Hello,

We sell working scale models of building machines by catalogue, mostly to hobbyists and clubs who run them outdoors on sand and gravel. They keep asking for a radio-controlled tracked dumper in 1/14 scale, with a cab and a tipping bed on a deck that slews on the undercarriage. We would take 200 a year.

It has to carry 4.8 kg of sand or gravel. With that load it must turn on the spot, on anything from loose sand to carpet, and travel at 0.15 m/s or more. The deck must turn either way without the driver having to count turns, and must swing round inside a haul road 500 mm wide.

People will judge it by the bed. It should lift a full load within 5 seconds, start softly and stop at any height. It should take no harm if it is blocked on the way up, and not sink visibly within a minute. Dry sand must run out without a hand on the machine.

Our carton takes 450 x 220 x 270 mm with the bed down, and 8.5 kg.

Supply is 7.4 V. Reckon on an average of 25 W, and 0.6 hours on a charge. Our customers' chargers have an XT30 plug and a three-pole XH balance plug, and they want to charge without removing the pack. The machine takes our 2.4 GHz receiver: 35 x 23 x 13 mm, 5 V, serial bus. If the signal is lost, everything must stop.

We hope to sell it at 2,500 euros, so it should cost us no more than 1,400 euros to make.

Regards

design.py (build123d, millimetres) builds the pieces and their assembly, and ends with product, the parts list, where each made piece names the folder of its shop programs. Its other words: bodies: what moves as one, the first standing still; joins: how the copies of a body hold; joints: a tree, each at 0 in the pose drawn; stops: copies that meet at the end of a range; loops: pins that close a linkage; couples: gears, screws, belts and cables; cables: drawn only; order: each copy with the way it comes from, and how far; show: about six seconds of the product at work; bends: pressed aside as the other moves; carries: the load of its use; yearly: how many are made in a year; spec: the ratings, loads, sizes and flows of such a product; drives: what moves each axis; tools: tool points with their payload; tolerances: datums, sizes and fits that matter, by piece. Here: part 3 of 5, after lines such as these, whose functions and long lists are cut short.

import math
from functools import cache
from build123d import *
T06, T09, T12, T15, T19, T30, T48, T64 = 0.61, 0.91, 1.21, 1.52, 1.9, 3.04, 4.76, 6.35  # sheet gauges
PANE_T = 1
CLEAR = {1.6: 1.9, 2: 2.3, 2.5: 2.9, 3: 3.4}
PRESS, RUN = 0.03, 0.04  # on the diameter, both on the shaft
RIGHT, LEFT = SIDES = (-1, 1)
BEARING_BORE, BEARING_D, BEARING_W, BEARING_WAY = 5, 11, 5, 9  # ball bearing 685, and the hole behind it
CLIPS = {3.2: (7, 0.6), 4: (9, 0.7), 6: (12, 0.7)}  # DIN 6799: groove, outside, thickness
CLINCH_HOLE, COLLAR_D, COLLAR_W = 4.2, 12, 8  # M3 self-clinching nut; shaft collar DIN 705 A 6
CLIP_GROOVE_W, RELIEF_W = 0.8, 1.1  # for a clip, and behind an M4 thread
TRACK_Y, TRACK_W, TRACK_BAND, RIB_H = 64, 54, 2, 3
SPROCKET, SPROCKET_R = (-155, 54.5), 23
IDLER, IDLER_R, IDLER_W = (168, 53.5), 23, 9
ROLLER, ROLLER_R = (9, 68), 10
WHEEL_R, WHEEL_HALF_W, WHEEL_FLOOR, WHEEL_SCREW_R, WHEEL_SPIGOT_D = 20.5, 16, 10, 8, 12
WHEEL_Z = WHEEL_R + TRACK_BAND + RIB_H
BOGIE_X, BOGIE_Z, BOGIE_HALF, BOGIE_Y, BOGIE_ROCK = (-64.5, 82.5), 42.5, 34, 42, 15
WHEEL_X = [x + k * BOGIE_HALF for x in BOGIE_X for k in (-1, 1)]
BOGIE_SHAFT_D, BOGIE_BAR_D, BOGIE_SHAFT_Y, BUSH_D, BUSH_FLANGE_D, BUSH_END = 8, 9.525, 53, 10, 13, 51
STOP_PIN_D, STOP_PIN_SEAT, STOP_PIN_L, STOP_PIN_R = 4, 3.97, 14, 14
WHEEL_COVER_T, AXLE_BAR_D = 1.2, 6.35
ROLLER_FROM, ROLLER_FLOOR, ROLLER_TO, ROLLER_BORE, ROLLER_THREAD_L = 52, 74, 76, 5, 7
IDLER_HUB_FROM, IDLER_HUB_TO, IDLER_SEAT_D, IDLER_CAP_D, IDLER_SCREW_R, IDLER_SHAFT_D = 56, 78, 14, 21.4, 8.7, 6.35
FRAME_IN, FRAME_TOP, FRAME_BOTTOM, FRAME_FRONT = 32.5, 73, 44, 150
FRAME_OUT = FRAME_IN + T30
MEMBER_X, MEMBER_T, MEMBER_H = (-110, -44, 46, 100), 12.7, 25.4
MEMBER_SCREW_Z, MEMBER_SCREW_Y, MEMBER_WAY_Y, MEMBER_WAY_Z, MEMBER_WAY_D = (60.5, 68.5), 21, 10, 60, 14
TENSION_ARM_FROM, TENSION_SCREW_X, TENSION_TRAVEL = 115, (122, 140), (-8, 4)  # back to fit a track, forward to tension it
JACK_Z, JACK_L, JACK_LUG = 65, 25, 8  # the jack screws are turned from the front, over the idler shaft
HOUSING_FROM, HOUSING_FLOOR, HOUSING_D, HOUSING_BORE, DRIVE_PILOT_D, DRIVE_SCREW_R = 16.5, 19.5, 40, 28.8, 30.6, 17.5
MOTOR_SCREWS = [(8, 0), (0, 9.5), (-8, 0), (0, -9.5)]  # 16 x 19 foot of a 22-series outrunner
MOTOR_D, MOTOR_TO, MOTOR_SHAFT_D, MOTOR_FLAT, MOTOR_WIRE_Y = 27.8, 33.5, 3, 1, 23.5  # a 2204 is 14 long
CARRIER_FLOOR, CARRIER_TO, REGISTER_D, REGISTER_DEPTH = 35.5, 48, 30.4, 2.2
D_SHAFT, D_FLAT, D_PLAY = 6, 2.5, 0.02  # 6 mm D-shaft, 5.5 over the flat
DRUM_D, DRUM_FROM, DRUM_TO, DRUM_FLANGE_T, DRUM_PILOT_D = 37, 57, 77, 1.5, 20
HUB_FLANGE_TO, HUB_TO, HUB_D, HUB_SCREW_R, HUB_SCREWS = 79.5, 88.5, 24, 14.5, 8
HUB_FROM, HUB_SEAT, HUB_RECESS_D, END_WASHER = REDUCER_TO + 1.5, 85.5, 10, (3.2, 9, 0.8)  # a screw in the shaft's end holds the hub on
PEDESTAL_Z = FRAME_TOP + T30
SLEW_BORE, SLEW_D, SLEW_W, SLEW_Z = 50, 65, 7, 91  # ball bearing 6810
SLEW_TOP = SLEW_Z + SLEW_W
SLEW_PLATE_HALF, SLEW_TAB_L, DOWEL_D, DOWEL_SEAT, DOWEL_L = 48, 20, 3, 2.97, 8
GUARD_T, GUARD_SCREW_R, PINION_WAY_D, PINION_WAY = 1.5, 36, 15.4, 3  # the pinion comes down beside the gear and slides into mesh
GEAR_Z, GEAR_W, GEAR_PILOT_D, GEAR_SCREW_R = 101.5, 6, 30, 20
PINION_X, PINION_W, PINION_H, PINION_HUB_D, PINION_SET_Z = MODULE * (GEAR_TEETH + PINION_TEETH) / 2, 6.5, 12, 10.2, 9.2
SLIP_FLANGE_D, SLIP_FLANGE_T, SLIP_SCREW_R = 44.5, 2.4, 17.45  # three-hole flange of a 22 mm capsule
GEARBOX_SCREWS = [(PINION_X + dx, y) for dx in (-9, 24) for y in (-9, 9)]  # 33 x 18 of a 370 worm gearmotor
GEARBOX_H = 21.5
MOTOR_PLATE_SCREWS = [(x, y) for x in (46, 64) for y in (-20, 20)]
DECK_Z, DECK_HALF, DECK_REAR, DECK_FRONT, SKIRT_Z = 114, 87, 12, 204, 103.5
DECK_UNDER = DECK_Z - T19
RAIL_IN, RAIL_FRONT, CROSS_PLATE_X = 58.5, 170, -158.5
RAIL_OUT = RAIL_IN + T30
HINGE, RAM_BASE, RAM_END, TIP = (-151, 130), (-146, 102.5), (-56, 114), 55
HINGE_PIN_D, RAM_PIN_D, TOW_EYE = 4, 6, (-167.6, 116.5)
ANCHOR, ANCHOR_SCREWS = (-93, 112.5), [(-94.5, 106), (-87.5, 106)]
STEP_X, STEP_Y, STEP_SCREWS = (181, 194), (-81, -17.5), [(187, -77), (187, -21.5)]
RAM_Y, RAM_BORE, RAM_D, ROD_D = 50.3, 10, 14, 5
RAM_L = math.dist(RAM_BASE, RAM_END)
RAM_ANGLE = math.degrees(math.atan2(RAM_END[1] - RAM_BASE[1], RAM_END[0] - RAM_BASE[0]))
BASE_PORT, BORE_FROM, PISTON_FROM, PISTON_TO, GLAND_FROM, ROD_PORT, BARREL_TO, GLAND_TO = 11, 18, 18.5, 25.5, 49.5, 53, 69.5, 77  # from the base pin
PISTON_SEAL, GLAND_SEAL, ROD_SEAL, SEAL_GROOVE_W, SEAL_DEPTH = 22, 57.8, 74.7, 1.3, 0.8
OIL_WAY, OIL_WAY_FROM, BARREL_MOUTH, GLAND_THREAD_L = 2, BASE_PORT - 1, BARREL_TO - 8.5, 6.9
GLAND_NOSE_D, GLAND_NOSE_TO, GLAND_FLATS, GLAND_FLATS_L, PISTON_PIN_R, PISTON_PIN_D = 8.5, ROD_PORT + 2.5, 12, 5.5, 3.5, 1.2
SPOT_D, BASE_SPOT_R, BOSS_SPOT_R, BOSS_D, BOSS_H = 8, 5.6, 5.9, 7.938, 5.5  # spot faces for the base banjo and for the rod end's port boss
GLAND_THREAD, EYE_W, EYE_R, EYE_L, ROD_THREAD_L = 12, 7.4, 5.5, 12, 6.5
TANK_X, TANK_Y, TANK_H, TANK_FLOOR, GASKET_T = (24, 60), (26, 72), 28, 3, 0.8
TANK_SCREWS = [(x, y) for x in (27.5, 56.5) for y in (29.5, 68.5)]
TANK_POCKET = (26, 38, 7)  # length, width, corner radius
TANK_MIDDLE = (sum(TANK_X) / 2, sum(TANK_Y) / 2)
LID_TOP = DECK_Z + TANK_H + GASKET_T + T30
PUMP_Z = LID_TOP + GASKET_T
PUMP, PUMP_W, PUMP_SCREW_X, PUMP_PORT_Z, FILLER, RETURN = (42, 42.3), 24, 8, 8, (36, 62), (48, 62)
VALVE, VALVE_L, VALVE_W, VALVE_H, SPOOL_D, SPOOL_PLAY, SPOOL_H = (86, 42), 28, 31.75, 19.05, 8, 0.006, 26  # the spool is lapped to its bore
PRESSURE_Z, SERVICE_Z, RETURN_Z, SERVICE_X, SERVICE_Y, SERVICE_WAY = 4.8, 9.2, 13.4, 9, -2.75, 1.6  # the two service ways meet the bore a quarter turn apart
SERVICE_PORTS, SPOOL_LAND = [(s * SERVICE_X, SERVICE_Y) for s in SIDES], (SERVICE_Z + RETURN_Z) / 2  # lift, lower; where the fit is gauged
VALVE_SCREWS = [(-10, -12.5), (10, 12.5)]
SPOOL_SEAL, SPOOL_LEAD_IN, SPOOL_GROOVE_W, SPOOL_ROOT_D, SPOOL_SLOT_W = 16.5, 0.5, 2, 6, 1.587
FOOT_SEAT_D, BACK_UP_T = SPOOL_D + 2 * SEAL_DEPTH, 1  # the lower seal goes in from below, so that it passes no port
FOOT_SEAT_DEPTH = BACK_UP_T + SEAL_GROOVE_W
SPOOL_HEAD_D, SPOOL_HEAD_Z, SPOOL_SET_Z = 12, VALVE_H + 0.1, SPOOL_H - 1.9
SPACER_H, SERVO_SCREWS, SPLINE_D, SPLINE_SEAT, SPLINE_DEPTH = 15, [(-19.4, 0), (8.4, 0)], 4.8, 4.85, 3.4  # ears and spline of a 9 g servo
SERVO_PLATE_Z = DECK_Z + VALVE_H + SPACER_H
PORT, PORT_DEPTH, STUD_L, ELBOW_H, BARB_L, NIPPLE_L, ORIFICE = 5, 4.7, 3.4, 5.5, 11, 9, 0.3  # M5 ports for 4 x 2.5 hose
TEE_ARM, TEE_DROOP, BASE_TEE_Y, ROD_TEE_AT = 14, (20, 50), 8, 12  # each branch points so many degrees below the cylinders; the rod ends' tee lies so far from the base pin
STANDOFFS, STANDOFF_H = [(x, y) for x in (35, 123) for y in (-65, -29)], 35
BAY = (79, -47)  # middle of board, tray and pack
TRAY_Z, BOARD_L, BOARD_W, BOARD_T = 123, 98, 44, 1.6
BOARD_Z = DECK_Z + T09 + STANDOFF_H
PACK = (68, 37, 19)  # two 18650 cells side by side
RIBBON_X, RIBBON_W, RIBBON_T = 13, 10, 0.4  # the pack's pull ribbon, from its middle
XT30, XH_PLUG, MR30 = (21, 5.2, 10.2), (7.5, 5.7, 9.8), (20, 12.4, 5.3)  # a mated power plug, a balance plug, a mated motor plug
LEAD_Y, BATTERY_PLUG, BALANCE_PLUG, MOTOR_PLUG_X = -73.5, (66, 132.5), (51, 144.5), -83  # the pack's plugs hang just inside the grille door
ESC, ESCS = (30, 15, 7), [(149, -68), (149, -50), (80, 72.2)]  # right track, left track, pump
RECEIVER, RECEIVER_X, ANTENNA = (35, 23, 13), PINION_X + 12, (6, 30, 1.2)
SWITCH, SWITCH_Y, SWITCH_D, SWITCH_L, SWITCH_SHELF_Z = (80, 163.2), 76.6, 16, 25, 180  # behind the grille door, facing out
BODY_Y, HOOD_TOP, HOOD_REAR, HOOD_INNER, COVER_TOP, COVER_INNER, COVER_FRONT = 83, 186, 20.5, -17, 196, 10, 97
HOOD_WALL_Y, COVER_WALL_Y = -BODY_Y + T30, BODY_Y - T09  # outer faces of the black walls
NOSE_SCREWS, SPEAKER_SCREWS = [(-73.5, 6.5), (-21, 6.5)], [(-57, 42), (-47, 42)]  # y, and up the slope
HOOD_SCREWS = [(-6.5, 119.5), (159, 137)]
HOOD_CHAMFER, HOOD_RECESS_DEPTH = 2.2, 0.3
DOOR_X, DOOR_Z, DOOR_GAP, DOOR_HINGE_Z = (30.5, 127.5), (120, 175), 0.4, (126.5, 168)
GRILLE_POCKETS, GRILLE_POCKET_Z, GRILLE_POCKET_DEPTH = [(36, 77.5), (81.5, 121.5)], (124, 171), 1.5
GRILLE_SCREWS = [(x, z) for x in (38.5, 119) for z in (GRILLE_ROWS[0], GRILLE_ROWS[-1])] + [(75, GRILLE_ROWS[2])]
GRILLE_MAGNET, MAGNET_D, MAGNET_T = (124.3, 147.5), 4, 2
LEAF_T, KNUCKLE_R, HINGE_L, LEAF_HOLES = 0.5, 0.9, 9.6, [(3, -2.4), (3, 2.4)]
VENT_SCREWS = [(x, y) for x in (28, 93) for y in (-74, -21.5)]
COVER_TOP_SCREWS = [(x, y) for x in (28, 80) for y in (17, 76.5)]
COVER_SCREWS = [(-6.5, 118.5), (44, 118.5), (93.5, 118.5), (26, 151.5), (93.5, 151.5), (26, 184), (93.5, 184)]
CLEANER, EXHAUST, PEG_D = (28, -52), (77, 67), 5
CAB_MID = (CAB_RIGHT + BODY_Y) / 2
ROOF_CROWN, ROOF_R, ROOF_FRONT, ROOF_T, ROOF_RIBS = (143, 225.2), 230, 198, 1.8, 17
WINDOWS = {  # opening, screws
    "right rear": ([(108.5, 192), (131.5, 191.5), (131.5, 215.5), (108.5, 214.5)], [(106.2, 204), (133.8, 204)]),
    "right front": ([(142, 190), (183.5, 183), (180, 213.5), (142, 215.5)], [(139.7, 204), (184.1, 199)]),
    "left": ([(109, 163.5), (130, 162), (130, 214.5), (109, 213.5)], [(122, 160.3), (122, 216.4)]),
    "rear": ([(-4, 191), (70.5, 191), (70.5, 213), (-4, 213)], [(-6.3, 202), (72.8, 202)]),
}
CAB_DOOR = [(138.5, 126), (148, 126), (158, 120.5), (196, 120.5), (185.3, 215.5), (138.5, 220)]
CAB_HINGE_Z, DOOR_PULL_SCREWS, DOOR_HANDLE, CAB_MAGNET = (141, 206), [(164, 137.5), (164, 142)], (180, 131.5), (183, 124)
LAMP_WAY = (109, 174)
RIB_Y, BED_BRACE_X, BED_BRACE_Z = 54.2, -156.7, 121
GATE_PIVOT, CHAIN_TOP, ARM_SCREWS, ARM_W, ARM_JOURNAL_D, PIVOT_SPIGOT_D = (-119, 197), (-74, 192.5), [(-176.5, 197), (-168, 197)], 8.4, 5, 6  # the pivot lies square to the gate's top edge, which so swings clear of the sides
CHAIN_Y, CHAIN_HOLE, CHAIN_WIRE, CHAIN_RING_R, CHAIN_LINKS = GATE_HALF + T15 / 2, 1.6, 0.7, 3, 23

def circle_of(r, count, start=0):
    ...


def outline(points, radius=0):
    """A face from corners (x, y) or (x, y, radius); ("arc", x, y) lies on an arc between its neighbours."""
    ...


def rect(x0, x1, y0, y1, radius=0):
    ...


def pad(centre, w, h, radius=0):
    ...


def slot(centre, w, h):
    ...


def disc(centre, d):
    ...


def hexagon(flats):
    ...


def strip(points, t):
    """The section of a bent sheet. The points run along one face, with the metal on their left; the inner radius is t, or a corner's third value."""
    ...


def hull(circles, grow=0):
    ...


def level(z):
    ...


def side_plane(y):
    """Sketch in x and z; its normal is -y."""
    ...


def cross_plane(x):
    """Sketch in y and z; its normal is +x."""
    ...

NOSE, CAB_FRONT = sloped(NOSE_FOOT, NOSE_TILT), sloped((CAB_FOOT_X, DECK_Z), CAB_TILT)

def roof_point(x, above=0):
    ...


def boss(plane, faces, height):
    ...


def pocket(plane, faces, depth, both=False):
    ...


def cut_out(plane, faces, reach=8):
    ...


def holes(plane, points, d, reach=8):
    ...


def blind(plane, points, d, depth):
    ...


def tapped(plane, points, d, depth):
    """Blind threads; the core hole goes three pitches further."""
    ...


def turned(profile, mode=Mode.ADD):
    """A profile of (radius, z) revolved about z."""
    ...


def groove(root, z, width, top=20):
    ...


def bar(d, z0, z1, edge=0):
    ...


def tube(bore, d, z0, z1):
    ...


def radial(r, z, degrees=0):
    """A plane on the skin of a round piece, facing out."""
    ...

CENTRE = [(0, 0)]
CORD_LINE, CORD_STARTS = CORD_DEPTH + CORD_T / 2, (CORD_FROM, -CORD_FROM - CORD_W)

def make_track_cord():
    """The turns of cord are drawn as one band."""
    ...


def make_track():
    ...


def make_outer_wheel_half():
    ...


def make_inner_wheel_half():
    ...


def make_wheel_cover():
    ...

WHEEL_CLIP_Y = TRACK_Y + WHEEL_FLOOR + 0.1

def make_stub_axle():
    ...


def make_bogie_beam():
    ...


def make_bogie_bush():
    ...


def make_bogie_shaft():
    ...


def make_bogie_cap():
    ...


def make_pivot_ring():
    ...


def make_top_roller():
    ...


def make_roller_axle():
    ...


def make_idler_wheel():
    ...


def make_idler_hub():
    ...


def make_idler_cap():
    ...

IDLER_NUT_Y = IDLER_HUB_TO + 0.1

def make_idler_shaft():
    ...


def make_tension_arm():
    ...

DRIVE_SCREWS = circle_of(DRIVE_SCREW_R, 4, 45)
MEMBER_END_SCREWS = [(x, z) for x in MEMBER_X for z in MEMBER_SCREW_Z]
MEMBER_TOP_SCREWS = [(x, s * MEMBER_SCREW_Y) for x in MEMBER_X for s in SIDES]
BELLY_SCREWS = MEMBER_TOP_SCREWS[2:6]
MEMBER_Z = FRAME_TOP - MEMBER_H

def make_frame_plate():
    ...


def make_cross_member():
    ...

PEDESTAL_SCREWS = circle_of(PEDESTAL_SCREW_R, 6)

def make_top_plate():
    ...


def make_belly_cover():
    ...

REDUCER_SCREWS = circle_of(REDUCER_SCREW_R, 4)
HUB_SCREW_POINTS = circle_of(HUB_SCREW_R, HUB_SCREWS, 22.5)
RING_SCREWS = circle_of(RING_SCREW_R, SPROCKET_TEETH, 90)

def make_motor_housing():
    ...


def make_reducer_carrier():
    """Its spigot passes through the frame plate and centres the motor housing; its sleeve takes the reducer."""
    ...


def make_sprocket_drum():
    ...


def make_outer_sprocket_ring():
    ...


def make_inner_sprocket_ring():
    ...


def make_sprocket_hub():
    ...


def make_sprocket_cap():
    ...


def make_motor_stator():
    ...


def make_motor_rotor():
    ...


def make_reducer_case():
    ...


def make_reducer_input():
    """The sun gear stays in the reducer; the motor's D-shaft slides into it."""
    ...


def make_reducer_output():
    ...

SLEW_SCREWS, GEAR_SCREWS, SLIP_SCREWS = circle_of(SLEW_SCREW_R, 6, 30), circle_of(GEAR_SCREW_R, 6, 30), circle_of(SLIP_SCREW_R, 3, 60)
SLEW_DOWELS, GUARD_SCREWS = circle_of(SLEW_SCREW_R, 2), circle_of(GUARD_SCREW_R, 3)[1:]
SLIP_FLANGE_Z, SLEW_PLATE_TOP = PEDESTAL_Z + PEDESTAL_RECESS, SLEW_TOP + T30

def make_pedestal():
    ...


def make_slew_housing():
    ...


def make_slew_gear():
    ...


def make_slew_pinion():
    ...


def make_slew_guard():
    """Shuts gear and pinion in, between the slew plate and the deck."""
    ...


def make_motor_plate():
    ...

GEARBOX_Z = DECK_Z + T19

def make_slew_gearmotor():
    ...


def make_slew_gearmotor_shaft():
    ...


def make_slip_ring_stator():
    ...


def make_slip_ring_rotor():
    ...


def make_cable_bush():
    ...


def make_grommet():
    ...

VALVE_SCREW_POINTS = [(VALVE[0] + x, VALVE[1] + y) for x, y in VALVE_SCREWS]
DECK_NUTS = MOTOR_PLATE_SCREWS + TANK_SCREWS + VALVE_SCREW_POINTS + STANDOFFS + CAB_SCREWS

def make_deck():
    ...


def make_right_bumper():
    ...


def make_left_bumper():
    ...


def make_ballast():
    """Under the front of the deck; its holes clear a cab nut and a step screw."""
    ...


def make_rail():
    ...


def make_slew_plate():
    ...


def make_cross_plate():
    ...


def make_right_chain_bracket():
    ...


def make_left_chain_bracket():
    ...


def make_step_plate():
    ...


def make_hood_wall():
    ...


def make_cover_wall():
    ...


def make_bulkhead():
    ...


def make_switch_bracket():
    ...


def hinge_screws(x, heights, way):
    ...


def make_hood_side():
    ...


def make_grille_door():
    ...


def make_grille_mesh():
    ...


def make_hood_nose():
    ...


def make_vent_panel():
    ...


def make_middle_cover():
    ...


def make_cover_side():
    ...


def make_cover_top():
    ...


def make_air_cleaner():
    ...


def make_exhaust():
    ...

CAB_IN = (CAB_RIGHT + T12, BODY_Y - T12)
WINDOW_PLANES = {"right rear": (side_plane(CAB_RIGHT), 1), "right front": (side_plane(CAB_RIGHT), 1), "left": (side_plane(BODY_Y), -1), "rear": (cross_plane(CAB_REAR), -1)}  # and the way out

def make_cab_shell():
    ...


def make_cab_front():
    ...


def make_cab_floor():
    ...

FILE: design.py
# ================================================================ hydraulics; a cylinder's pieces lie along z from its base pin, with x down and y along the pin
def cylinder_barrel(side):
    """Both ports are on the barrel: the base port faces down, the rod end's faces inboard, beyond the piston's travel."""
    r, bore, mouth, inboard = RAM_D / 2, RAM_BORE / 2, BARREL_MOUTH, -90 * side
    with BuildPart() as barrel:
        turned([(0, -6.5), (r - 1.5, -6.5), (r, -5), (r, BARREL_TO), (GLAND_THREAD / 2, BARREL_TO), (GLAND_THREAD / 2, BARREL_TO - GLAND_THREAD_L), (5.5, BARREL_TO - GLAND_THREAD_L), (5.5, mouth), (bore, mouth - 1),
                (bore, BORE_FROM), (0, BORE_FROM)])
        blind(level(BORE_FROM), CENTRE, OIL_WAY, BORE_FROM - OIL_WAY_FROM)
        holes(Plane.XZ, CENTRE, RAM_PIN_D)
        blind(radial(r, BASE_PORT), CENTRE, SPOT_D + 1, r - BASE_SPOT_R)
        tapped(radial(BASE_SPOT_R, BASE_PORT), CENTRE, PORT, PORT_DEPTH)
        blind(radial(r, ROD_PORT, inboard), CENTRE, SPOT_D, r - BOSS_SPOT_R)
        blind(radial(r, ROD_PORT, inboard), CENTRE, OIL_WAY, r)
    return barrel.part


def make_right_cylinder_barrel():
    return cylinder_barrel(RIGHT)


def make_left_cylinder_barrel():
    return cylinder_barrel(LEFT)


def make_port_boss():
    with BuildPart() as port:
        tube(PORT, BOSS_D, 0, BOSS_H)
    return port.part


def make_cylinder_gland():
    """Screwed home on its shoulder, wherever that leaves its flats; oil reaches the piston round its nose."""
    r, nose, spigot, guide, thread = RAM_D / 2, GLAND_NOSE_D / 2, (RAM_BORE - RUN) / 2, ROD_D / 2, GLAND_THREAD / 2
    with BuildPart() as gland:
        turned([(guide, GLAND_FROM), (nose, GLAND_FROM), (nose, GLAND_NOSE_TO - 0.8), (spigot, GLAND_NOSE_TO), (spigot, BARREL_TO - 6.3), (thread - 0.7, BARREL_TO - 6.3), (thread, BARREL_TO - 5.6), (thread, BARREL_TO), (r, BARREL_TO),
                (r, GLAND_TO - 0.6), (r - 0.6, GLAND_TO), (guide, GLAND_TO)])
        groove(RAM_BORE / 2 - SEAL_DEPTH, GLAND_SEAL - SEAL_GROOVE_W / 2, SEAL_GROOVE_W)
        groove(5.3, BARREL_TO - 1.6, 1.6)  # thread relief
        groove(1, ROD_SEAL - SEAL_GROOVE_W / 2, SEAL_GROOVE_W, guide + SEAL_DEPTH)
        pocket(level(GLAND_TO), [pad((s * (GLAND_FLATS / 2 + 1), 0), 2, RAM_D) for s in SIDES], GLAND_FLATS_L)
    return gland.part


EYE_FROM = RAM_L - EYE_L


def make_piston():
    with BuildPart() as piston:
        bar(RAM_BORE - RUN, PISTON_FROM, PISTON_TO, 0.4)
        groove(RAM_BORE / 2 - SEAL_DEPTH, PISTON_SEAL - SEAL_GROOVE_W / 2, SEAL_GROOVE_W)
        blind(level(PISTON_TO), CENTRE, 4, PISTON_TO - PISTON_FROM)  # sealed with thread lock
        blind(level(PISTON_FROM).reverse(), circle_of(PISTON_PIN_R, 2, 90), PISTON_PIN_D, 1.5)  # for a pin spanner; the rod is held by its eye
    return piston.part


def make_piston_rod():
    r, start, end = (ROD_D - RUN) / 2, PISTON_TO - ROD_THREAD_L, EYE_FROM + ROD_THREAD_L
    with BuildPart() as rod:
        turned([(0, start), (1.5, start), (2, start + 0.5), (2, PISTON_TO), (r, PISTON_TO), (r, EYE_FROM - 0.5), (r - 0.2, EYE_FROM), (2, EYE_FROM), (2, end - 0.5), (1.5, end), (0, end)])
        for z in (PISTON_TO - RELIEF_W, EYE_FROM):
            groove(1.5, z, RELIEF_W)
    return rod.part


def eye_outline():
    return outline([(-EYE_L, -4), (0, -EYE_R), ("arc", EYE_R, 0), (0, EYE_R), (-EYE_L, 4)])


def make_rod_eye():
    with BuildPart() as eye:
        boss(level(-EYE_W / 2), eye_outline(), EYE_W)
        holes(Plane.XY, CENTRE, RAM_PIN_D)
        blind(radial(EYE_L, 0, 180), CENTRE, 4, EYE_L)
    return eye.part


BASE_CLIP_Y = RAIL_OUT + 0.5  # room for paint and for the weldment's width

def make_base_shaft():
    """Grooved only outside the rails: between them it bends under the cylinders' full force."""
    with BuildPart() as shaft:
        bar(RAM_PIN_D - RUN, -BASE_CLIP_Y - 2.5, BASE_CLIP_Y + 2.5, 0.4)
        for z in (BASE_CLIP_Y, -BASE_CLIP_Y - CLIP_GROOVE_W):
            groove(2, z, CLIP_GROOVE_W)
    return shaft.part


def make_lift_shaft():
    end = RIB_Y + T30 - 0.3
    with BuildPart() as shaft:
        bar(RAM_PIN_D - RUN, -end, end, 0.4)
    return shaft.part


def make_shaft_collar():
    with BuildPart() as collar:
        tube(RAM_PIN_D, COLLAR_D, 0, COLLAR_W)
        blind(radial(COLLAR_D / 2, COLLAR_W / 2), CENTRE, 4, COLLAR_D / 2)
    return collar.part


def make_tank():
    with BuildPart() as tank:
        boss(Plane.XY, rect(*TANK_X, *TANK_Y, 2), TANK_H)
        pocket(level(TANK_H), pad(TANK_MIDDLE, *TANK_POCKET), TANK_H - TANK_FLOOR)
        holes(Plane.XY, TANK_SCREWS, CLEAR[3], TANK_H)
    return tank.part


def make_tank_gasket():
    with BuildPart() as gasket:
        boss(Plane.XY, rect(*TANK_X, *TANK_Y, 2), GASKET_T)
        cut_out(Plane.XY, pad(TANK_MIDDLE, *TANK_POCKET))
        holes(Plane.XY, TANK_SCREWS, CLEAR[3])
    return gasket.part


PUMP_SCREWS = [(PUMP[0] + s * PUMP_SCREW_X, PUMP[1]) for s in SIDES]


def make_tank_lid():
    with BuildPart() as lid:
        boss(Plane.XY, rect(*TANK_X, *TANK_Y, 2), T30)
        holes(Plane.XY, TANK_SCREWS + PUMP_SCREWS, CLEAR[3])
        holes(Plane.XY, [PUMP], 5.3)
        holes(Plane.XY, [FILLER, RETURN], PORT)
    return lid.part


def make_pump_gasket():
    with BuildPart() as gasket:
        boss(Plane.XY, pad(PUMP, PUMP_W, PUMP_W, 5), GASKET_T)
        holes(Plane.XY, PUMP_SCREWS, CLEAR[3])
        holes(Plane.XY, [PUMP], 5)
    return gasket.part


SERVICE_WAY_L = VALVE_L / 2 - 1.5


def make_valve_body():
    with BuildPart() as body:
        boss(Plane.XY, pad((0, 0), VALVE_L, VALVE_W), VALVE_H)
        holes(Plane.XY, CENTRE, SPOOL_D, VALVE_H)
        chamfer(body.faces().sort_by(Axis.Z)[-1].inner_wires().edges(), SPOOL_LEAD_IN)
        holes(Plane.XY, CENTRE, FOOT_SEAT_D, FOOT_SEAT_DEPTH)
        holes(Plane.XY, VALVE_SCREWS, CLEAR[3], VALVE_H)
        for s, z, (x, y) in zip(SIDES, (PRESSURE_Z, RETURN_Z), SERVICE_PORTS):
            side, end, under = radial(VALVE_W / 2, z, 90 * s), Plane((s * VALVE_L / 2, y, SERVICE_Z), z_dir=(s, 0, 0)), Plane((x, y, 0), z_dir=(0, 0, -1))
            for face, way in ((side, VALVE_W / 2), (under, SERVICE_Z)):
                tapped(face, CENTRE, PORT, PORT_DEPTH)
                blind(face, CENTRE, OIL_WAY, way)
            blind(end, CENTRE, SERVICE_WAY, SERVICE_WAY_L)
            tapped(end, CENTRE, 3, 3.8)  # plugged
    return body.part


SPOOL_SLOTS = [(90 * k, (PRESSURE_Z, RETURN_Z)[k % 2]) for k in range(4)]  # where each lies, and the groove that it runs into


def make_valve_spool(stock=0):
    """Pressure and return each have a groove all round and two opposite slots, so the oil doesn't push it aside. stock: left on the radius for grinding."""
    r, head = (SPOOL_D - SPOOL_PLAY) / 2 + stock, SPOOL_HEAD_D / 2
    with BuildPart() as spool:
        turned([(0, 0.1), (SPOOL_D / 2 - 0.3, 0.1), (r, 0.8), (r, SPOOL_HEAD_Z), (head, SPOOL_HEAD_Z), (head, SPOOL_H - 0.3), (head - 0.3, SPOOL_H), (0, SPOOL_H)])
        groove(SPOOL_D / 2 - SEAL_DEPTH, SPOOL_SEAL - SEAL_GROOVE_W / 2, SEAL_GROOVE_W)
        groove(SPOOL_D / 2 - 0.3, SPOOL_HEAD_Z - 0.8, 0.8)  # relief for the grinding wheel
        for z in (PRESSURE_Z, RETURN_Z):
            groove(SPOOL_ROOT_D / 2, z - SPOOL_GROOVE_W / 2, SPOOL_GROOVE_W)
        for angle, z in SPOOL_SLOTS:
            pocket(radial(head, (z + SERVICE_Z) / 2, angle), slot((0, 0), abs(z - SERVICE_Z) + SPOOL_SLOT_W, SPOOL_SLOT_W), head - SPOOL_ROOT_D / 2 - 0.1)
        blind(level(SPOOL_H), CENTRE, SPLINE_SEAT, SPLINE_DEPTH)
        blind(radial(head, SPOOL_SET_Z), CENTRE, 2, head)
    return spool.part


def make_servo_plate():
    with BuildPart() as plate:
        boss(Plane.XY, rect(-24, 14, -16, 16, 3), T15)
        cut_out(Plane.XY, rect(-17.2, 6.2, -6.4, 6.4, 0.5))
        holes(Plane.XY, VALVE_SCREWS, CLEAR[3])
        holes(Plane.XY, SERVO_SCREWS, 2)
    return plate.part


SERVO_EAR_T = 2.4


def make_servo():
    with BuildPart() as servo:
        boss(level(-5), rect(-16.9, 5.9, -6.1, 6.1, 0.5), 22.5)
        boss(Plane.XY, rect(-21.7, 10.7, -6.1, 6.1, 1), SERVO_EAR_T)
        tube(SPLINE_D + RUN, 11.6, -9.3, -5)
        blind(level(-3), CENTRE, 8, 2)
        holes(Plane.XY, SERVO_SCREWS, CLEAR[2])
    return servo.part


def make_servo_output():
    with BuildPart() as output:
        bar(SPLINE_D, -12.5, -4.9)
        bar(7.8, -4.9, -3.1)
    return output.part


def make_pump():
    with BuildPart() as pump:
        boss(Plane.XY, pad((0, 0), PUMP_W, PUMP_W, 5), 16)
        bar(MOTOR_D, 16, 42, 1.5)
        bar(5, -25, 0)
        blind(level(-10), CENTRE, 3, 15)
        blind(Plane.XY.reverse(), [(s * PUMP_SCREW_X, 0) for s in SIDES], 3, 6)
        blind(radial(PUMP_W / 2, PUMP_PORT_Z, -90), CENTRE, PORT, 5)
    return pump.part


def barb(plane, length):
    """A barb with the sleeve that holds the hose on it."""
    boss(plane, disc((0, 0), 5.5), length)


def make_elbow(bore=OIL_WAY):
    """A banjo between two sealing washers: it points any way when its hollow bolt is tight."""  # bolt, banjo and washers are drawn as one
    with BuildPart() as elbow:
        bar(PORT, -STUD_L, 0)
        bar(8, 0, ELBOW_H + 3.5)
        boss(level(ELBOW_H + 3.5), hexagon(7), 2)
        barb(radial(0, ELBOW_H), BARB_L)
        blind(level(ELBOW_H), CENTRE, OIL_WAY, ELBOW_H + STUD_L - 1)
        blind(Plane.XY, CENTRE, bore, STUD_L)
        blind(radial(BARB_L, ELBOW_H), CENTRE, OIL_WAY, BARB_L + 0.5)
    return elbow.part


def make_nipple():
    with BuildPart() as nipple:
        bar(PORT, -3, 0)
        boss(Plane.XY, hexagon(7), 2.5)
        barb(Plane.XY, NIPPLE_L)
        holes(Plane.XY, CENTRE, 2, NIPPLE_L)
    return nipple.part


def make_breather():
    with BuildPart() as plug:
        bar(PORT, -3, 0)
        bar(8, 0, 4, 0.5)
        holes(Plane.XY, CENTRE, 1)
    return plug.part


def make_tee():
    """The run lies along y, the branch along z."""
    with BuildPart() as tee:
        boss(level(-4), pad((0, 0), 8, 8, 1), 8)
        barb(Plane.XY, BARB_L)
        for a in (90, 270):
            barb(radial(0, 0, a), TEE_ARM)
        holes(Plane.XZ, CENTRE, OIL_WAY, TEE_ARM)
        blind(level(BARB_L), CENTRE, OIL_WAY, BARB_L)
    return tee.part


# ================================================================ electrics
def make_battery_tray():
    a, b = STANDOFFS[0][0], STANDOFFS[-1][0]
    with BuildPart() as tray:
        boss(side_plane(BAY[1] + BOARD_W / 2), strip([(a - 4.5, DECK_Z), (a + 7, DECK_Z), (a + 7, TRAY_Z - T09), (b - 7, TRAY_Z - T09), (b - 7, DECK_Z), (b + 4.5, DECK_Z)], T09), BOARD_W)
        holes(level(DECK_Z), STANDOFFS, CLEAR[3], 2)
    return tray.part


def make_battery():
    length, width, height = PACK
    with BuildPart() as pack:
        boss(cross_plane(-length / 2), slot((0, height / 2), width, height), length)
    return pack.part


def make_battery_strap():
    width, height = BOARD_W / 2, PACK[2]
    round_pack = [((-width, -T09 / 2), T09 / 2), ((width, -T09 / 2), T09 / 2), (((PACK[1] - height) / 2, height / 2), height / 2), (((height - PACK[1]) / 2, height / 2), height / 2)]
    with BuildPart() as strap:
        boss(cross_plane(-6), hull(round_pack, 1), 12)
        cut_out(Plane.YZ, hull(round_pack))
    return strap.part


def make_battery_ribbon():
    """Stuck to the top of the pack, it hangs free on the door's side."""
    _, width, height = PACK
    with BuildPart() as ribbon:
        boss(cross_plane(RIBBON_X - RIBBON_W / 2), strip([(-width / 2 - 0.5, 1.5), (-width / 2 - 0.5, height, height / 2), ((width - height) / 2, height)], RIBBON_T), RIBBON_W)
    return ribbon.part


def make_plug(length, width, height):
    """A plug on its lead, about its middle."""
    with BuildPart() as plug:
        boss(cross_plane(-length / 2), pad((0, 0), width, height, 1), length)
    return plug.part


def make_control_board():
    with BuildPart() as board:
        boss(Plane.XY, pad((0, 0), BOARD_L, BOARD_W, 2), BOARD_T)
        holes(Plane.XY, [(x - BAY[0], y - BAY[1]) for x, y in STANDOFFS], 3.2)
    return board.part


def make_block(length, width, height):
    """A controller, receiver or antenna in its sleeve, or a label."""
    with BuildPart() as unit:
        boss(Plane.XY, pad((0, 0), length, width, 2), height)
    return unit.part


def make_speaker():
    with BuildPart() as speaker:
        boss(NOSE.offset(-T09), pad((-52, 34), 30, 24, 3), -9)
        blind(NOSE.offset(-T09), SPEAKER_SCREWS, 2, 4)
    return speaker.part


def make_main_switch():
    with BuildPart() as switch:
        turned([(0, -SWITCH_L), (SWITCH_D / 2, -SWITCH_L), (SWITCH_D / 2, 0), (9, 0), (8.2, 1.5), (6, 1.5), (6, 1.8), (0, 1.8)])
    return switch.part


def make_lamp():
    """A 3 mm LED with its leads trimmed."""
    with BuildPart() as lamp:
        turned([(0, -1), (1.9, -1), (1.9, 0), (1.5, 0), (1.5, 4.3, 1.45), (0, 4.3)])
    return lamp.part


def make_beacon():
    """A 4 mm flat-top LED with its leads trimmed."""
    with BuildPart() as lamp:
        turned([(0, -1), (2.4, -1), (2.4, 0), (2, 0), (2, 6.5, 0.8), (0, 6.5)])
    return lamp.part


def hinge_leaf(knuckles, pin):
    """Along z about the pin; the leaf points to +x and lies on the plane y = -KNUCKLE_R."""
    with BuildPart() as leaf:
        boss(side_plane(LEAF_T - KNUCKLE_R), rect(1, 4.8, -HINGE_L / 2, HINGE_L / 2), LEAF_T)
        for a, b in knuckles:
            bar(2 * KNUCKLE_R, a, b)
            boss(side_plane(LEAF_T - KNUCKLE_R), rect(0.1, 1, a, b), LEAF_T)
        if pin:
            bar(0.8, -HINGE_L / 2, HINGE_L / 2)
        else:
            holes(Plane.XY, CENTRE, 0.86)
        holes(Plane.XZ, LEAF_HOLES, 1.8)
    return leaf.part


def make_fixed_leaf():
    return hinge_leaf([(-HINGE_L / 2, -1.65), (1.65, HINGE_L / 2)], True)


def make_moving_leaf():
    return hinge_leaf([(-1.6, 1.6)], False)


# ================================================================ standard parts
HEADS = {"ISO4762": {2: (3.8, 2), 2.5: (4.5, 2.5), 3: (5.5, 3)}, "ISO7380": {2.5: (4.7, 1.4), 3: (5.7, 1.65), 4: (7.6, 2.2)}, "ISO7045": {1.6: (3.2, 1.3), 2: (4, 1.6)}, "TAPPING": {2.2: (4.2, 1.8)}}


@cache
def make_screw(kind, d, length):
    with BuildPart() as screw:
        if kind == "ISO4026":
            bar(d, -length, 0, 0.12 * d)
            pocket(Plane.XY, hexagon(d / 2), d / 2)
        else:
            head, h = HEADS[kind][d]
            shoulder, crown = {"ISO4762": (0.9, 0.92), "ISO7380": (0.2, 0.45)}.get(kind, (0.45, 0.6))
            turned([(0, -length), (0.38 * d, -length), (d / 2, 0.12 * d - length), (d / 2, 0), (head / 2, 0), (head / 2, shoulder * h), (crown * head / 2, h), (0, h)])
            recess = [hexagon((0.8 if kind == "ISO4762" else 0.65) * d)] if kind in ("ISO4762", "ISO7380") else [pad((0, 0), d, d / 4), pad((0, 0), d / 4, d)]
            pocket(level(h), recess, 0.55 * h)
    return screw.part


@cache
def make_nut(d, flats, height, collar=0):
    with BuildPart() as nut:
        boss(Plane.XY, hexagon(flats), height)
        if collar:
            bar(0.94 * flats, height, height + collar, 0.4)
        holes(Plane.XY, CENTRE, d)
    return nut.part


def make_clinch_nut():
    with BuildPart() as nut:
        tube(3, 6.3, 0, 1.5)
        tube(3, CLINCH_HOLE, -0.9, 0)
    return nut.part


@cache
def make_clip(d):
    outside, t = CLIPS[d]
    with BuildPart() as clip:
        tube(d, outside, 0, t)
        cut_out(Plane.XY, outline([(0, -0.42 * d), (outside, -0.6 * d), (outside, 0.6 * d), (0, 0.42 * d)]))
    return clip.part


@cache
def make_ring(bore, d, width):
    """A bearing ring or a spacer."""
    with BuildPart() as ring:
        tube(bore, d, 0, width)
    return ring.part


def make_pin(d, length):
    """A dowel or a magnet."""
    with BuildPart() as pin:
        bar(d, 0, length, 0.2)
    return pin.part


def make_o_ring(bore):
    with BuildPart() as ring:
        Torus(bore / 2 + 0.5, 0.5)
    return ring.part


def make_standoff():
    with BuildPart() as standoff:
        boss(Plane.XY, hexagon(5), STANDOFF_H)
        bar(3, -5, 0)
        blind(level(STANDOFF_H), CENTRE, 3, 7)
    return standoff.part


# ================================================================ places
UP, DOWN, FORE, AFT = (0, 0, 1), (0, 0, -1), (1, 0, 0), (-1, 0, 0)
HOME, FLIP = Location(), Rot(180, 0, 0)


def outboard(side, xz, y=0):
    """z points away from the middle."""
    return Location(Plane((xz[0], side * y, xz[1]), x_dir=FORE, z_dir=(0, side, 0)))


def upright(side, y, t, xz=(0, 0)):
    """A plate drawn in x and z, with its inner face y outboard."""
    return Location(side_plane(-y if side == RIGHT else y + t)) * Pos(*xz)


def spread(place, points, z=0):
    return [Location(place) * Pos(*p, z) if isinstance(place, Plane) else place * Pos(*p, z) for p in points]


def flank(side, y, points):
    return [outboard(side, p, y) for p in points]


def both_flanks(y, points):
    return [place for s in SIDES for place in flank(s, y, points)]


def laid(places, piece):
    return [place * piece for place in places]


WHEEL_TURNS = (135, 110, 0, 120)
WHEELS = [outboard(s, (x, WHEEL_Z), TRACK_Y) * Rot(0, 0, turn) for s in SIDES for x, turn in zip(WHEEL_X, WHEEL_TURNS)]
BOGIES = both_flanks(0, [(x, BOGIE_Z) for x in BOGIE_X])
DRIVES, ROLLERS = both_flanks(0, [SPROCKET]), both_flanks(0, [ROLLER])
IDLERS = [place * Rot(0, 0, 45) for place in both_flanks(0, [IDLER])]
SEAT_DEPTH = WHEEL_FLOOR - BEARING_W
BEARINGS = [w * turn * Pos(0, 0, SEAT_DEPTH) for w in WHEELS for turn in (HOME, FLIP)] + [i * Pos(0, 0, y) for i in IDLERS for y in (IDLER_HUB_TO - BEARING_W, IDLER_HUB_FROM)]
RAM_WAY = (math.cos(math.radians(RAM_ANGLE)), 0, math.sin(math.radians(RAM_ANGLE)))
RAMS = [Location(Plane((RAM_BASE[0], s * RAM_Y, RAM_BASE[1]), x_dir=(RAM_WAY[2], 0, -RAM_WAY[0]), z_dir=RAM_WAY)) for s in SIDES]
PORT_BOSSES = [ram * Location(radial(BOSS_SPOT_R, ROD_PORT, -90 * s)) for s, ram in zip(SIDES, RAMS)]
VALVE_AT, PUMP_AT, SERVO_AT = Pos(*VALVE, DECK_Z), Pos(*PUMP, PUMP_Z), Pos(*VALVE, SERVO_PLATE_Z + T15)
ELBOWS = [
    *(ram * Location(radial(BASE_SPOT_R, BASE_PORT)) * Rot(0, 0, 90 * s) for s, ram in zip(SIDES, RAMS)),
    *(port * Pos(0, 0, BOSS_H) * Rot(0, 0, 180) for port in PORT_BOSSES),
    PUMP_AT * Location(radial(PUMP_W / 2, PUMP_PORT_Z, -90)) * Rot(0, 0, -90),
    *(VALVE_AT * Location(radial(VALVE_W / 2, z, 90 * s)) for s, z in zip(SIDES, (PRESSURE_Z, RETURN_Z))),
    VALVE_AT * Pos(*SERVICE_PORTS[1]) * FLIP * Rot(0, 0, 90),
]
RESTRICTOR = VALVE_AT * Pos(*SERVICE_PORTS[0]) * FLIP * Rot(0, 0, 180)
VALVE_PLUGS = [VALVE_AT * Location(Plane((s * VALVE_L / 2, SERVICE_Y, SERVICE_Z), z_dir=(s, 0, 0))) for s in SIDES]
CABLE_BUSHES = [*(d * Location(radial(HOUSING_D / 2, MOTOR_WIRE_Y)) for d in DRIVES), outboard(LEFT, LAMP_WAY, CAB_IN[0])]
ANTENNA_Z = roof_point(ROOF_CROWN[0] + ANTENNA[0] / 2)[1] - ANTENNA[2]
COLLARS = [place for pin, width in ((RAM_BASE, RAM_D), (RAM_END, EYE_W)) for place in both_flanks(RAM_Y - width / 2 - 0.1 - COLLAR_W, [pin])]
TEE_PLACES = [(BASE_SPOT_R + ELBOW_H, RAM_Y + BASE_TEE_Y, BASE_PORT), (0, RAM_Y, ROD_TEE_AT)]
TEES = [RAMS[0] * Pos(*at) * Rot(0, droop, 0) for at, droop in zip(TEE_PLACES, TEE_DROOP)]  # they hang in their hoses and swing with the cylinders
TRACKS = [Location(side_plane(s * TRACK_Y)) for s in SIDES]
CHAIN_WAY = Vector(CHAIN_TOP[0] - ANCHOR[0], 0, CHAIN_TOP[1] - ANCHOR[1]).normalized()
CHAINS = [Location(Plane((ANCHOR[0], s * CHAIN_Y, ANCHOR[1]), x_dir=(CHAIN_WAY.Z, 0, -CHAIN_WAY.X), z_dir=CHAIN_WAY)) for s in SIDES]
DOOR_PINS = [(DOOR_X[0], -BODY_Y - KNUCKLE_R), (CAB_DOOR[0][0], BODY_Y + KNUCKLE_R)]
HINGES = [Pos(*DOOR_PINS[0], z) * FLIP for z in DOOR_HINGE_Z] + [Pos(*DOOR_PINS[1], z) for z in CAB_HINGE_Z]
HINGE_SCREWS = [place for way in (-1, 1) for s, (x, _), heights in zip(SIDES, DOOR_PINS, (DOOR_HINGE_Z, CAB_HINGE_Z)) for place in flank(s, BODY_Y + LEAF_T, hinge_screws(x, heights, way))]
WINDOW_SCREWS = [place * (HOME if way > 0 else FLIP) for name, (plane, way) in WINDOW_PLANES.items() for place in spread(plane, WINDOWS[name][1], way * (PANE_T + T06))]

if __name__ == "__main__":
    m3, m2, m2_short = make_screw("ISO7380", 3, 8), make_screw("ISO7045", 2, 4), make_screw("ISO7045", 2, 3)
    m2_long, m2_nut, m3_short = make_screw("ISO7045", 2, 5), make_nut(2, 4, 1.6), make_screw("ISO7380", 3, 6)
    bore_seal, magnet = make_o_ring(RAM_BORE - 2 * SEAL_DEPTH), make_pin(MAGNET_D, MAGNET_T)
    assembly = Compound(children=[
        *laid([upright(s, FRAME_IN, T30) for s in SIDES], make_frame_plate()),  # Frame plate
        *laid([Pos(x, 0, 0) for x in MEMBER_X], make_cross_member()),  # Cross member
        *laid(both_flanks(FRAME_OUT, MEMBER_END_SCREWS), m3),  # Frame screw
        Pos(0, 0, FRAME_TOP) * make_top_plate(),  # Top plate-1
        *laid(spread(level(PEDESTAL_Z), MEMBER_TOP_SCREWS), m3),  # Top plate screw
        HOME * make_belly_cover(),  # Belly cover-1
        *laid([p * FLIP for p in spread(level(MEMBER_Z - T09), BELLY_SCREWS)], m3_short),  # Belly screw, thread lock
        *laid([upright(s, FRAME_IN - T64, T64) for s in SIDES], make_tension_arm()),  # Tension arm
        *laid(both_flanks(FRAME_OUT, [(x, IDLER[1]) for x in TENSION_SCREW_X]), m3),  # Tension clamp screw
        *laid(spread(cross_plane(MEMBER_X[-1] + MEMBER_T / 2 + JACK_L), [(s * (FRAME_IN - T64 / 2), JACK_Z) for s in SIDES]), make_screw("ISO4762", 3, JACK_L)),  # Jack screw, thread lock
        outboard(LEFT, IDLER) * make_idler_shaft(),  # Idler shaft-1
        *laid(spread(cross_plane(IDLER[0] + IDLER_SHAFT_D / 2 + 4), [(s * (FRAME_IN - T64 / 2), IDLER[1]) for s in SIDES]), make_screw("ISO4026", 3, 4)),  # Idler set screw, thread lock
        *laid(IDLERS, make_idler_hub()),  # Idler hub
        *laid([i * Pos(0, 0, TRACK_Y) for i in IDLERS], make_idler_wheel()),  # Idler wheel
        *laid([i * Pos(0, 0, IDLER_HUB_TO) for i in IDLERS], make_idler_cap()),  # Idler cap
        *laid([p for i in IDLERS for p in spread(i, circle_of(IDLER_SCREW_R, 2), IDLER_HUB_TO + T15)], m2),  # Idler cap screw, thread lock
        *laid([i * Pos(0, 0, IDLER_NUT_Y) for i in IDLERS], make_nut(4, 7, 3.2, 1.8)),  # Idler nut
        *laid(flank(LEFT, 0, [(x, BOGIE_Z) for x in BOGIE_X]), make_bogie_shaft()),  # Bogie shaft
        *laid([b * Pos(0, 0, FRAME_OUT) for b in BOGIES], make_pivot_ring()),  # Pivot ring
        *laid([upright(s, BOGIE_Y, T48, (x, BOGIE_Z)) for s in SIDES for x in BOGIE_X], make_bogie_beam()),  # Bogie beam
        *laid(BOGIES, make_bogie_bush()),  # Bogie bush
        *laid(both_flanks(BOGIE_Y + T48 - STOP_PIN_L, [(x, BOGIE_Z - STOP_PIN_R) for x in BOGIE_X]), make_pin(STOP_PIN_D, STOP_PIN_L)),  # Bogie stop pin
        *laid([b * Pos(0, 0, BUSH_END + 0.1) for b in BOGIES], make_clip(6)),  # Bogie clip
        *laid(BOGIES, make_bogie_cap()),  # Bogie cap
        *laid(both_flanks(0, [(x, WHEEL_Z) for x in WHEEL_X]), make_stub_axle()),  # Stub axle
        *laid(WHEELS, make_outer_wheel_half()),  # Outer wheel half
        *laid([w * FLIP for w in WHEELS], make_inner_wheel_half()),  # Inner wheel half
        *laid(BEARINGS, make_ring(BEARING_BORE, 6.9, BEARING_W)),  # Bearing inner ring
        *laid(BEARINGS, make_ring(7, BEARING_D, BEARING_W)),  # Bearing outer ring
        *laid(both_flanks(WHEEL_CLIP_Y, [(x, WHEEL_Z) for x in WHEEL_X]), make_clip(4)),  # Wheel clip
        *laid([w * Pos(0, 0, WHEEL_FLOOR) for w in WHEELS], make_wheel_cover()),  # Wheel cover
        *laid([p for w in WHEELS for p in spread(w, circle_of(WHEEL_SCREW_R, 2), WHEEL_FLOOR + WHEEL_COVER_T)], make_screw("ISO4762", 2, 16)),  # Wheel screw, thread lock
        *laid(ROLLERS, make_roller_axle()),  # Roller axle
        *laid([r * Pos(0, 0, FRAME_IN) * FLIP for r in ROLLERS], m3),  # Roller axle screw
        *laid(ROLLERS, make_top_roller()),  # Top roller
        *laid([r * Pos(0, 0, ROLLER_FLOOR + 0.2) for r in ROLLERS], m3_short),  # Roller screw, thread lock
        *laid(DRIVES, make_motor_housing()),  # Motor housing
        *laid(CABLE_BUSHES, make_cable_bush()),  # Cable bush
        *laid(DRIVES, make_motor_stator()),  # Track motor stator
        *laid(DRIVES, make_motor_rotor()),  # Track motor rotor
        *laid([p * FLIP for d in DRIVES for p in spread(d, MOTOR_SCREWS, HOUSING_FROM)], m3_short),  # Motor screw, thread lock
        *laid(DRIVES, make_reducer_carrier()),  # Reducer carrier
        *laid([p for d in DRIVES for p in spread(d, DRIVE_SCREWS, CARRIER_TO)], make_screw("ISO4762", 2.5, 20)),  # Drive screw, thread lock
        *laid(DRIVES, make_reducer_case()),  # Reducer case
        *laid(DRIVES, make_reducer_input()),  # Reducer input
        *laid(DRIVES, make_reducer_output()),  # Reducer output
        *laid([p * FLIP for d in DRIVES for p in spread(d, REDUCER_SCREWS, CARRIER_FLOOR)], make_screw("ISO7380", 2.5, 6)),  # Reducer screw, thread lock
        *laid(DRIVES, make_sprocket_drum()),  # Sprocket drum
        *laid([d * Pos(0, 0, TRACK_Y + DRUM_FLANGE_T / 2) for d in DRIVES], make_outer_sprocket_ring()),  # Outer sprocket ring
        *laid([d * Pos(0, 0, TRACK_Y - DRUM_FLANGE_T / 2 - T15) for d in DRIVES], make_inner_sprocket_ring()),  # Inner sprocket ring
        *laid([p for d in DRIVES for p in spread(d, RING_SCREWS, TRACK_Y + DRUM_FLANGE_T / 2 + T15)], m2_long),  # Sprocket ring screw, thread lock
        *laid(DRIVES, make_sprocket_hub()),  # Sprocket hub
        *laid([p for d in DRIVES for p in spread(d, HUB_SCREW_POINTS, HUB_FLANGE_TO)], make_screw("ISO4762", 2, 6)),  # Sprocket hub screw, thread lock
        *laid([d * Pos(0, 0, HUB_SEAT) for d in DRIVES], make_ring(*END_WASHER)),  # Sprocket washer
        *laid([d * Pos(0, 0, HUB_SEAT + END_WASHER[2]) for d in DRIVES], m3_short),  # Sprocket end screw, thread lock
        *laid([d * Pos(0, 0, HUB_TO) for d in DRIVES], make_sprocket_cap()),  # Sprocket cap
        *laid(TRACKS, make_track()),  # Track
        *laid([t * Pos(0, 0, z) for t in TRACKS for z in CORD_STARTS], make_track_cord()),  # Track cord
        *laid([Pos(MOTOR_PLUG_X, s * MEMBER_WAY_Y, MEMBER_WAY_Z) for s in SIDES], make_plug(*MR30)),  # Motor plug
        HOME * make_pedestal(),  # Pedestal-1
        *laid([p * FLIP for p in spread(level(FRAME_TOP), PEDESTAL_SCREWS)], m3),  # Pedestal screw
        HOME * make_slip_ring_stator(),  # Slip ring stator-1
        HOME * make_slip_ring_rotor(),  # Slip ring rotor-1
        *laid([p * FLIP for p in spread(level(SLIP_FLANGE_Z - SLIP_FLANGE_T), SLIP_SCREWS)], make_screw("ISO7380", 4, 8)),  # Slip ring screw

        Pos(0, 0, SLEW_Z) * make_ring(SLEW_BORE, 57.4, SLEW_W),  # Slew bearing inner ring-1
        Pos(0, 0, SLEW_Z) * make_ring(57.5, SLEW_D, SLEW_W),  # Slew bearing outer ring-1
        HOME * make_slew_gear(),  # Slew gear-1
        *laid(spread(level(GEAR_Z + GEAR_W), GEAR_SCREWS), make_screw("ISO7380", 3, 16)),  # Gear screw, thread lock
        HOME * make_slew_housing(),  # Slew housing-1
        *laid(spread(level(SLEW_PLATE_TOP - 0.2 - DOWEL_L), SLEW_DOWELS), make_pin(DOWEL_D, DOWEL_L)),  # Slew dowel
        Pos(0, 0, SLEW_TOP) * make_slew_plate(),  # Slew plate-1
        HOME * make_slew_guard(),  # Slew guard-1
        *laid(spread(level(SLEW_PLATE_TOP + GUARD_T), GUARD_SCREWS), m2),  # Guard screw, thread lock
        *laid(spread(level(SLEW_PLATE_TOP), SLEW_SCREWS), m3),  # Slew screw, thread lock
        HOME * make_deck(),  # Deck-1
        *laid([p * FLIP for p in spread(level(DECK_UNDER), DECK_NUTS)], make_clinch_nut()),  # Deck nut
        HOME * make_right_bumper(),  # Right bumper-1
        HOME * make_left_bumper(),  # Left bumper-1
        Pos(0, 0, DECK_UNDER - T64) * make_ballast(),  # Ballast-1
        *laid([upright(s, RAIL_IN, T30) for s in SIDES], make_rail()),  # Rail
        Location(cross_plane(CROSS_PLATE_X)) * make_cross_plate(),  # Cross plate-1
        HOME * make_hood_wall(),  # Hood wall-1
        HOME * make_cover_wall(),  # Cover wall-1
        HOME * make_bulkhead(),  # Bulkhead-1
        HOME * make_switch_bracket(),  # Switch bracket-1
        Pos(0, 0, DECK_UNDER) * make_grommet(),  # Grommet-1
        Pos(0, 0, DECK_Z) * make_motor_plate(),  # Motor plate-1
        *laid(spread(level(GEARBOX_Z), MOTOR_PLATE_SCREWS), m3_short),  # Motor plate screw
        Pos(0, 0, GEARBOX_Z) * make_slew_gearmotor(),  # Slew gearmotor-1
        Pos(PINION_X, 0, GEARBOX_Z) * make_slew_gearmotor_shaft(),  # Slew gearmotor shaft-1
        *laid([p * FLIP for p in spread(level(DECK_Z), GEARBOX_SCREWS)], m3_short),  # Gearmotor screw, thread lock
        Pos(PINION_X, 0, GEAR_Z) * make_slew_pinion(),  # Slew pinion-1
        Pos(PINION_X, 0, GEAR_Z) * Location(radial(D_FLAT + 3, PINION_SET_Z)) * make_screw("ISO4026", 3, 3),  # Pinion set screw, thread lock-1
        Pos(0, 0, DECK_Z) * make_step_plate(),  # Step plate-1
        *laid(spread(level(DECK_Z + T12), STEP_SCREWS), m2),  # Step screw
        HOME * make_right_chain_bracket(),  # Right chain bracket-1
        HOME * make_left_chain_bracket(),  # Left chain bracket-1
        *laid(both_flanks(RAIL_OUT + T15, ANCHOR_SCREWS), make_screw("ISO7380", 3, 4)),  # Bracket screw
        Pos(0, 0, DECK_Z) * make_tank(),  # Tank-1
        Pos(0, 0, DECK_Z + TANK_H) * make_tank_gasket(),  # Tank gasket-1
        Pos(0, 0, LID_TOP - T30) * make_tank_lid(),  # Tank lid-1
        *laid(spread(level(LID_TOP), TANK_SCREWS), make_screw("ISO4762", 3, 35)),  # Tank screw
        Pos(*FILLER, LID_TOP) * make_breather(),  # Filler plug-1
        Pos(*RETURN, LID_TOP) * make_nipple(),  # Return nipple-1
        Pos(0, 0, LID_TOP) * make_pump_gasket(),  # Pump gasket-1
        PUMP_AT * make_pump(),  # Pump-1
        *laid([p * FLIP for p in spread(level(LID_TOP - T30), PUMP_SCREWS)], m3),  # Pump screw
        VALVE_AT * make_valve_body(),  # Valve body-1
        VALVE_AT * make_valve_spool(),  # Valve spool-1
        VALVE_AT * Location(radial(SPLINE_D / 2 + 4, SPOOL_SET_Z)) * make_screw("ISO4026", 2, 4),  # Spool set screw, thread lock-1
        VALVE_AT * Pos(0, 0, SPOOL_SEAL) * make_o_ring(SPOOL_D - 2 * SEAL_DEPTH),  # Spool seal-1
        VALVE_AT * Pos(0, 0, BACK_UP_T + SEAL_GROOVE_W / 2) * make_o_ring(FOOT_SEAT_D - 2),  # Valve foot seal-1
        VALVE_AT * make_ring(SPOOL_D, FOOT_SEAT_D, BACK_UP_T),  # Back-up ring-1
        *laid(VALVE_PLUGS, make_screw("ISO4026", 3, 3)),  # Valve plug
        *laid(spread(level(DECK_Z + VALVE_H), VALVE_SCREW_POINTS), make_ring(3.2, 6, SPACER_H)),  # Servo spacer
        Pos(*VALVE, SERVO_PLATE_Z) * make_servo_plate(),  # Servo plate-1
        *laid(spread(level(SERVO_PLATE_Z + T15), VALVE_SCREW_POINTS), make_screw("ISO4762", 3, 40)),  # Valve screw
        SERVO_AT * make_servo(),  # Valve servo-1
        SERVO_AT * make_servo_output(),  # Valve servo output-1
        *laid(spread(SERVO_AT, SERVO_SCREWS, SERVO_EAR_T), m2),  # Servo screw
        *laid(ELBOWS, make_elbow()),  # Hose elbow
        RESTRICTOR * make_elbow(ORIFICE),  # Lift restrictor-1
        *laid(TEES, make_tee()),  # Hose tee
        RAMS[0] * make_right_cylinder_barrel(),  # Right cylinder barrel-1
        RAMS[1] * make_left_cylinder_barrel(),  # Left cylinder barrel-1
        *laid(PORT_BOSSES, make_port_boss()),  # Port boss
        *laid(RAMS, make_cylinder_gland()),  # Cylinder gland
        *laid(RAMS, make_piston()),  # Piston
        *laid(RAMS, make_piston_rod()),  # Piston rod
        *laid([r * Pos(0, 0, RAM_L) * Rot(0, -90, 0) * Rot(90, 0, 0) for r in RAMS], make_rod_eye()),  # Rod eye
        *laid([r * Pos(0, 0, PISTON_SEAL) for r in RAMS], bore_seal),  # Piston seal
        *laid([r * Pos(0, 0, GLAND_SEAL) for r in RAMS], bore_seal),  # Gland seal
        *laid([r * Pos(0, 0, ROD_SEAL) for r in RAMS], make_o_ring(ROD_D + 2 * SEAL_DEPTH - 2)),  # Rod seal
        outboard(LEFT, RAM_BASE) * make_base_shaft(),  # Base shaft-1
        *laid([p * Rot(0, 0, -90 * s) for s, p in zip(SIDES, both_flanks(BASE_CLIP_Y + 0.05, [RAM_BASE]))], make_clip(4)),  # Base clip
        outboard(LEFT, RAM_END) * make_lift_shaft(),  # Lift shaft-1
        *laid(COLLARS, make_shaft_collar()),  # Shaft collar
        *laid([c * Location(radial((RAM_PIN_D - RUN) / 2 + 4, COLLAR_W / 2)) for c in COLLARS], make_screw("ISO4026", 4, 4)),  # Collar set screw, thread lock
        HOME * make_battery_tray(),  # Battery tray-1
        Pos(*BAY, TRAY_Z) * make_battery(),  # Battery-1
        Pos(*BAY, TRAY_Z) * make_battery_strap(),  # Battery strap-1
        Pos(*BAY, TRAY_Z) * make_battery_ribbon(),  # Battery ribbon-1
        Pos(BATTERY_PLUG[0], LEAD_Y, BATTERY_PLUG[1]) * make_plug(*XT30),  # Battery plug-1
        Pos(BALANCE_PLUG[0], LEAD_Y, BALANCE_PLUG[1]) * make_plug(*XH_PLUG),  # Balance plug-1
        *laid(spread(level(DECK_Z + T09), STANDOFFS), make_standoff()),  # Board standoff
        Pos(*BAY, BOARD_Z) * make_control_board(),  # Control board-1
        *laid(spread(level(BOARD_Z + BOARD_T), STANDOFFS), m3_short),  # Board screw
        *laid(spread(level(DECK_Z), ESCS), make_block(*ESC)),  # Speed controller
        Pos(RECEIVER_X, 0, GEARBOX_Z + GEARBOX_H) * make_block(*RECEIVER),  # Receiver-1
        Pos(ROOF_CROWN[0], CAB_MID, ANTENNA_Z) * make_block(*ANTENNA),  # Antenna-1
        HOME * make_speaker(),  # Speaker-1
        outboard(RIGHT, SWITCH, SWITCH_Y) * make_main_switch(),  # Main switch-1
        outboard(RIGHT, SWITCH, SWITCH_Y - T09) * FLIP * make_nut(SWITCH_D, 19, 3),  # Switch nut-1
        HOME * make_hood_side(),  # Hood side-1
        *laid(flank(RIGHT, BODY_Y, HOOD_SCREWS[:1]), m2_long),  # Hood side screw
        *laid(flank(RIGHT, BODY_Y - HOOD_RECESS_DEPTH, HOOD_SCREWS[1:]), make_screw("ISO4762", 2, 5)),  # Hood latch screw
        HOME * make_grille_door(),  # Grille door-1
        HOME * make_grille_mesh(),  # Grille mesh-1
        *laid(flank(RIGHT, BODY_Y - GRILLE_POCKET_DEPTH, GRILLE_SCREWS), m2),  # Grille screw
        *laid([p * FLIP * Rot(0, 0, 30) for p in flank(RIGHT, -HOOD_WALL_Y - T06, GRILLE_SCREWS)], m2_nut),  # Grille nut
        outboard(RIGHT, GRILLE_MAGNET, -HOOD_WALL_Y + 0.05) * magnet,  # Door magnet-1
        outboard(LEFT, CAB_MAGNET, CAB_IN[1] - 2.05) * magnet,  # Door magnet-2
        *laid([h * Rot(0, 180, 0) for h in HINGES], make_fixed_leaf()),  # Fixed hinge leaf
        *laid(HINGES, make_moving_leaf()),  # Moving hinge leaf
        *laid(HINGE_SCREWS, make_screw("ISO7045", 1.6, 3)),  # Hinge screw
        HOME * make_hood_nose(),  # Hood nose-1
        *laid(spread(NOSE, NOSE_SCREWS + SPEAKER_SCREWS), m2),  # Nose screw
        HOME * make_middle_cover(),  # Middle cover-1
        Pos(0, 0, HOOD_TOP) * make_vent_panel(),  # Vent panel-1
        HOME * make_cover_top(),  # Cover top-1
        *laid(spread(level(HOOD_TOP + T09), VENT_SCREWS) + spread(level(COVER_TOP + T09), COVER_TOP_SCREWS), m2_short),  # Top panel screw
        HOME * make_cover_side(),  # Cover side-1
        *laid(flank(LEFT, BODY_Y, COVER_SCREWS), m2_short),  # Cover screw
        Pos(*CLEANER, HOOD_TOP + T09) * make_air_cleaner(),  # Air cleaner-1
        Pos(*EXHAUST, COVER_TOP + T09) * Rot(0, 0, 130) * make_exhaust(),  # Exhaust-1
        HOME * make_cab_shell(),  # Cab shell-1
        HOME * make_cab_front(),  # Cab front-1
        Pos(0, 0, DECK_Z) * make_cab_floor(),  # Cab floor-1
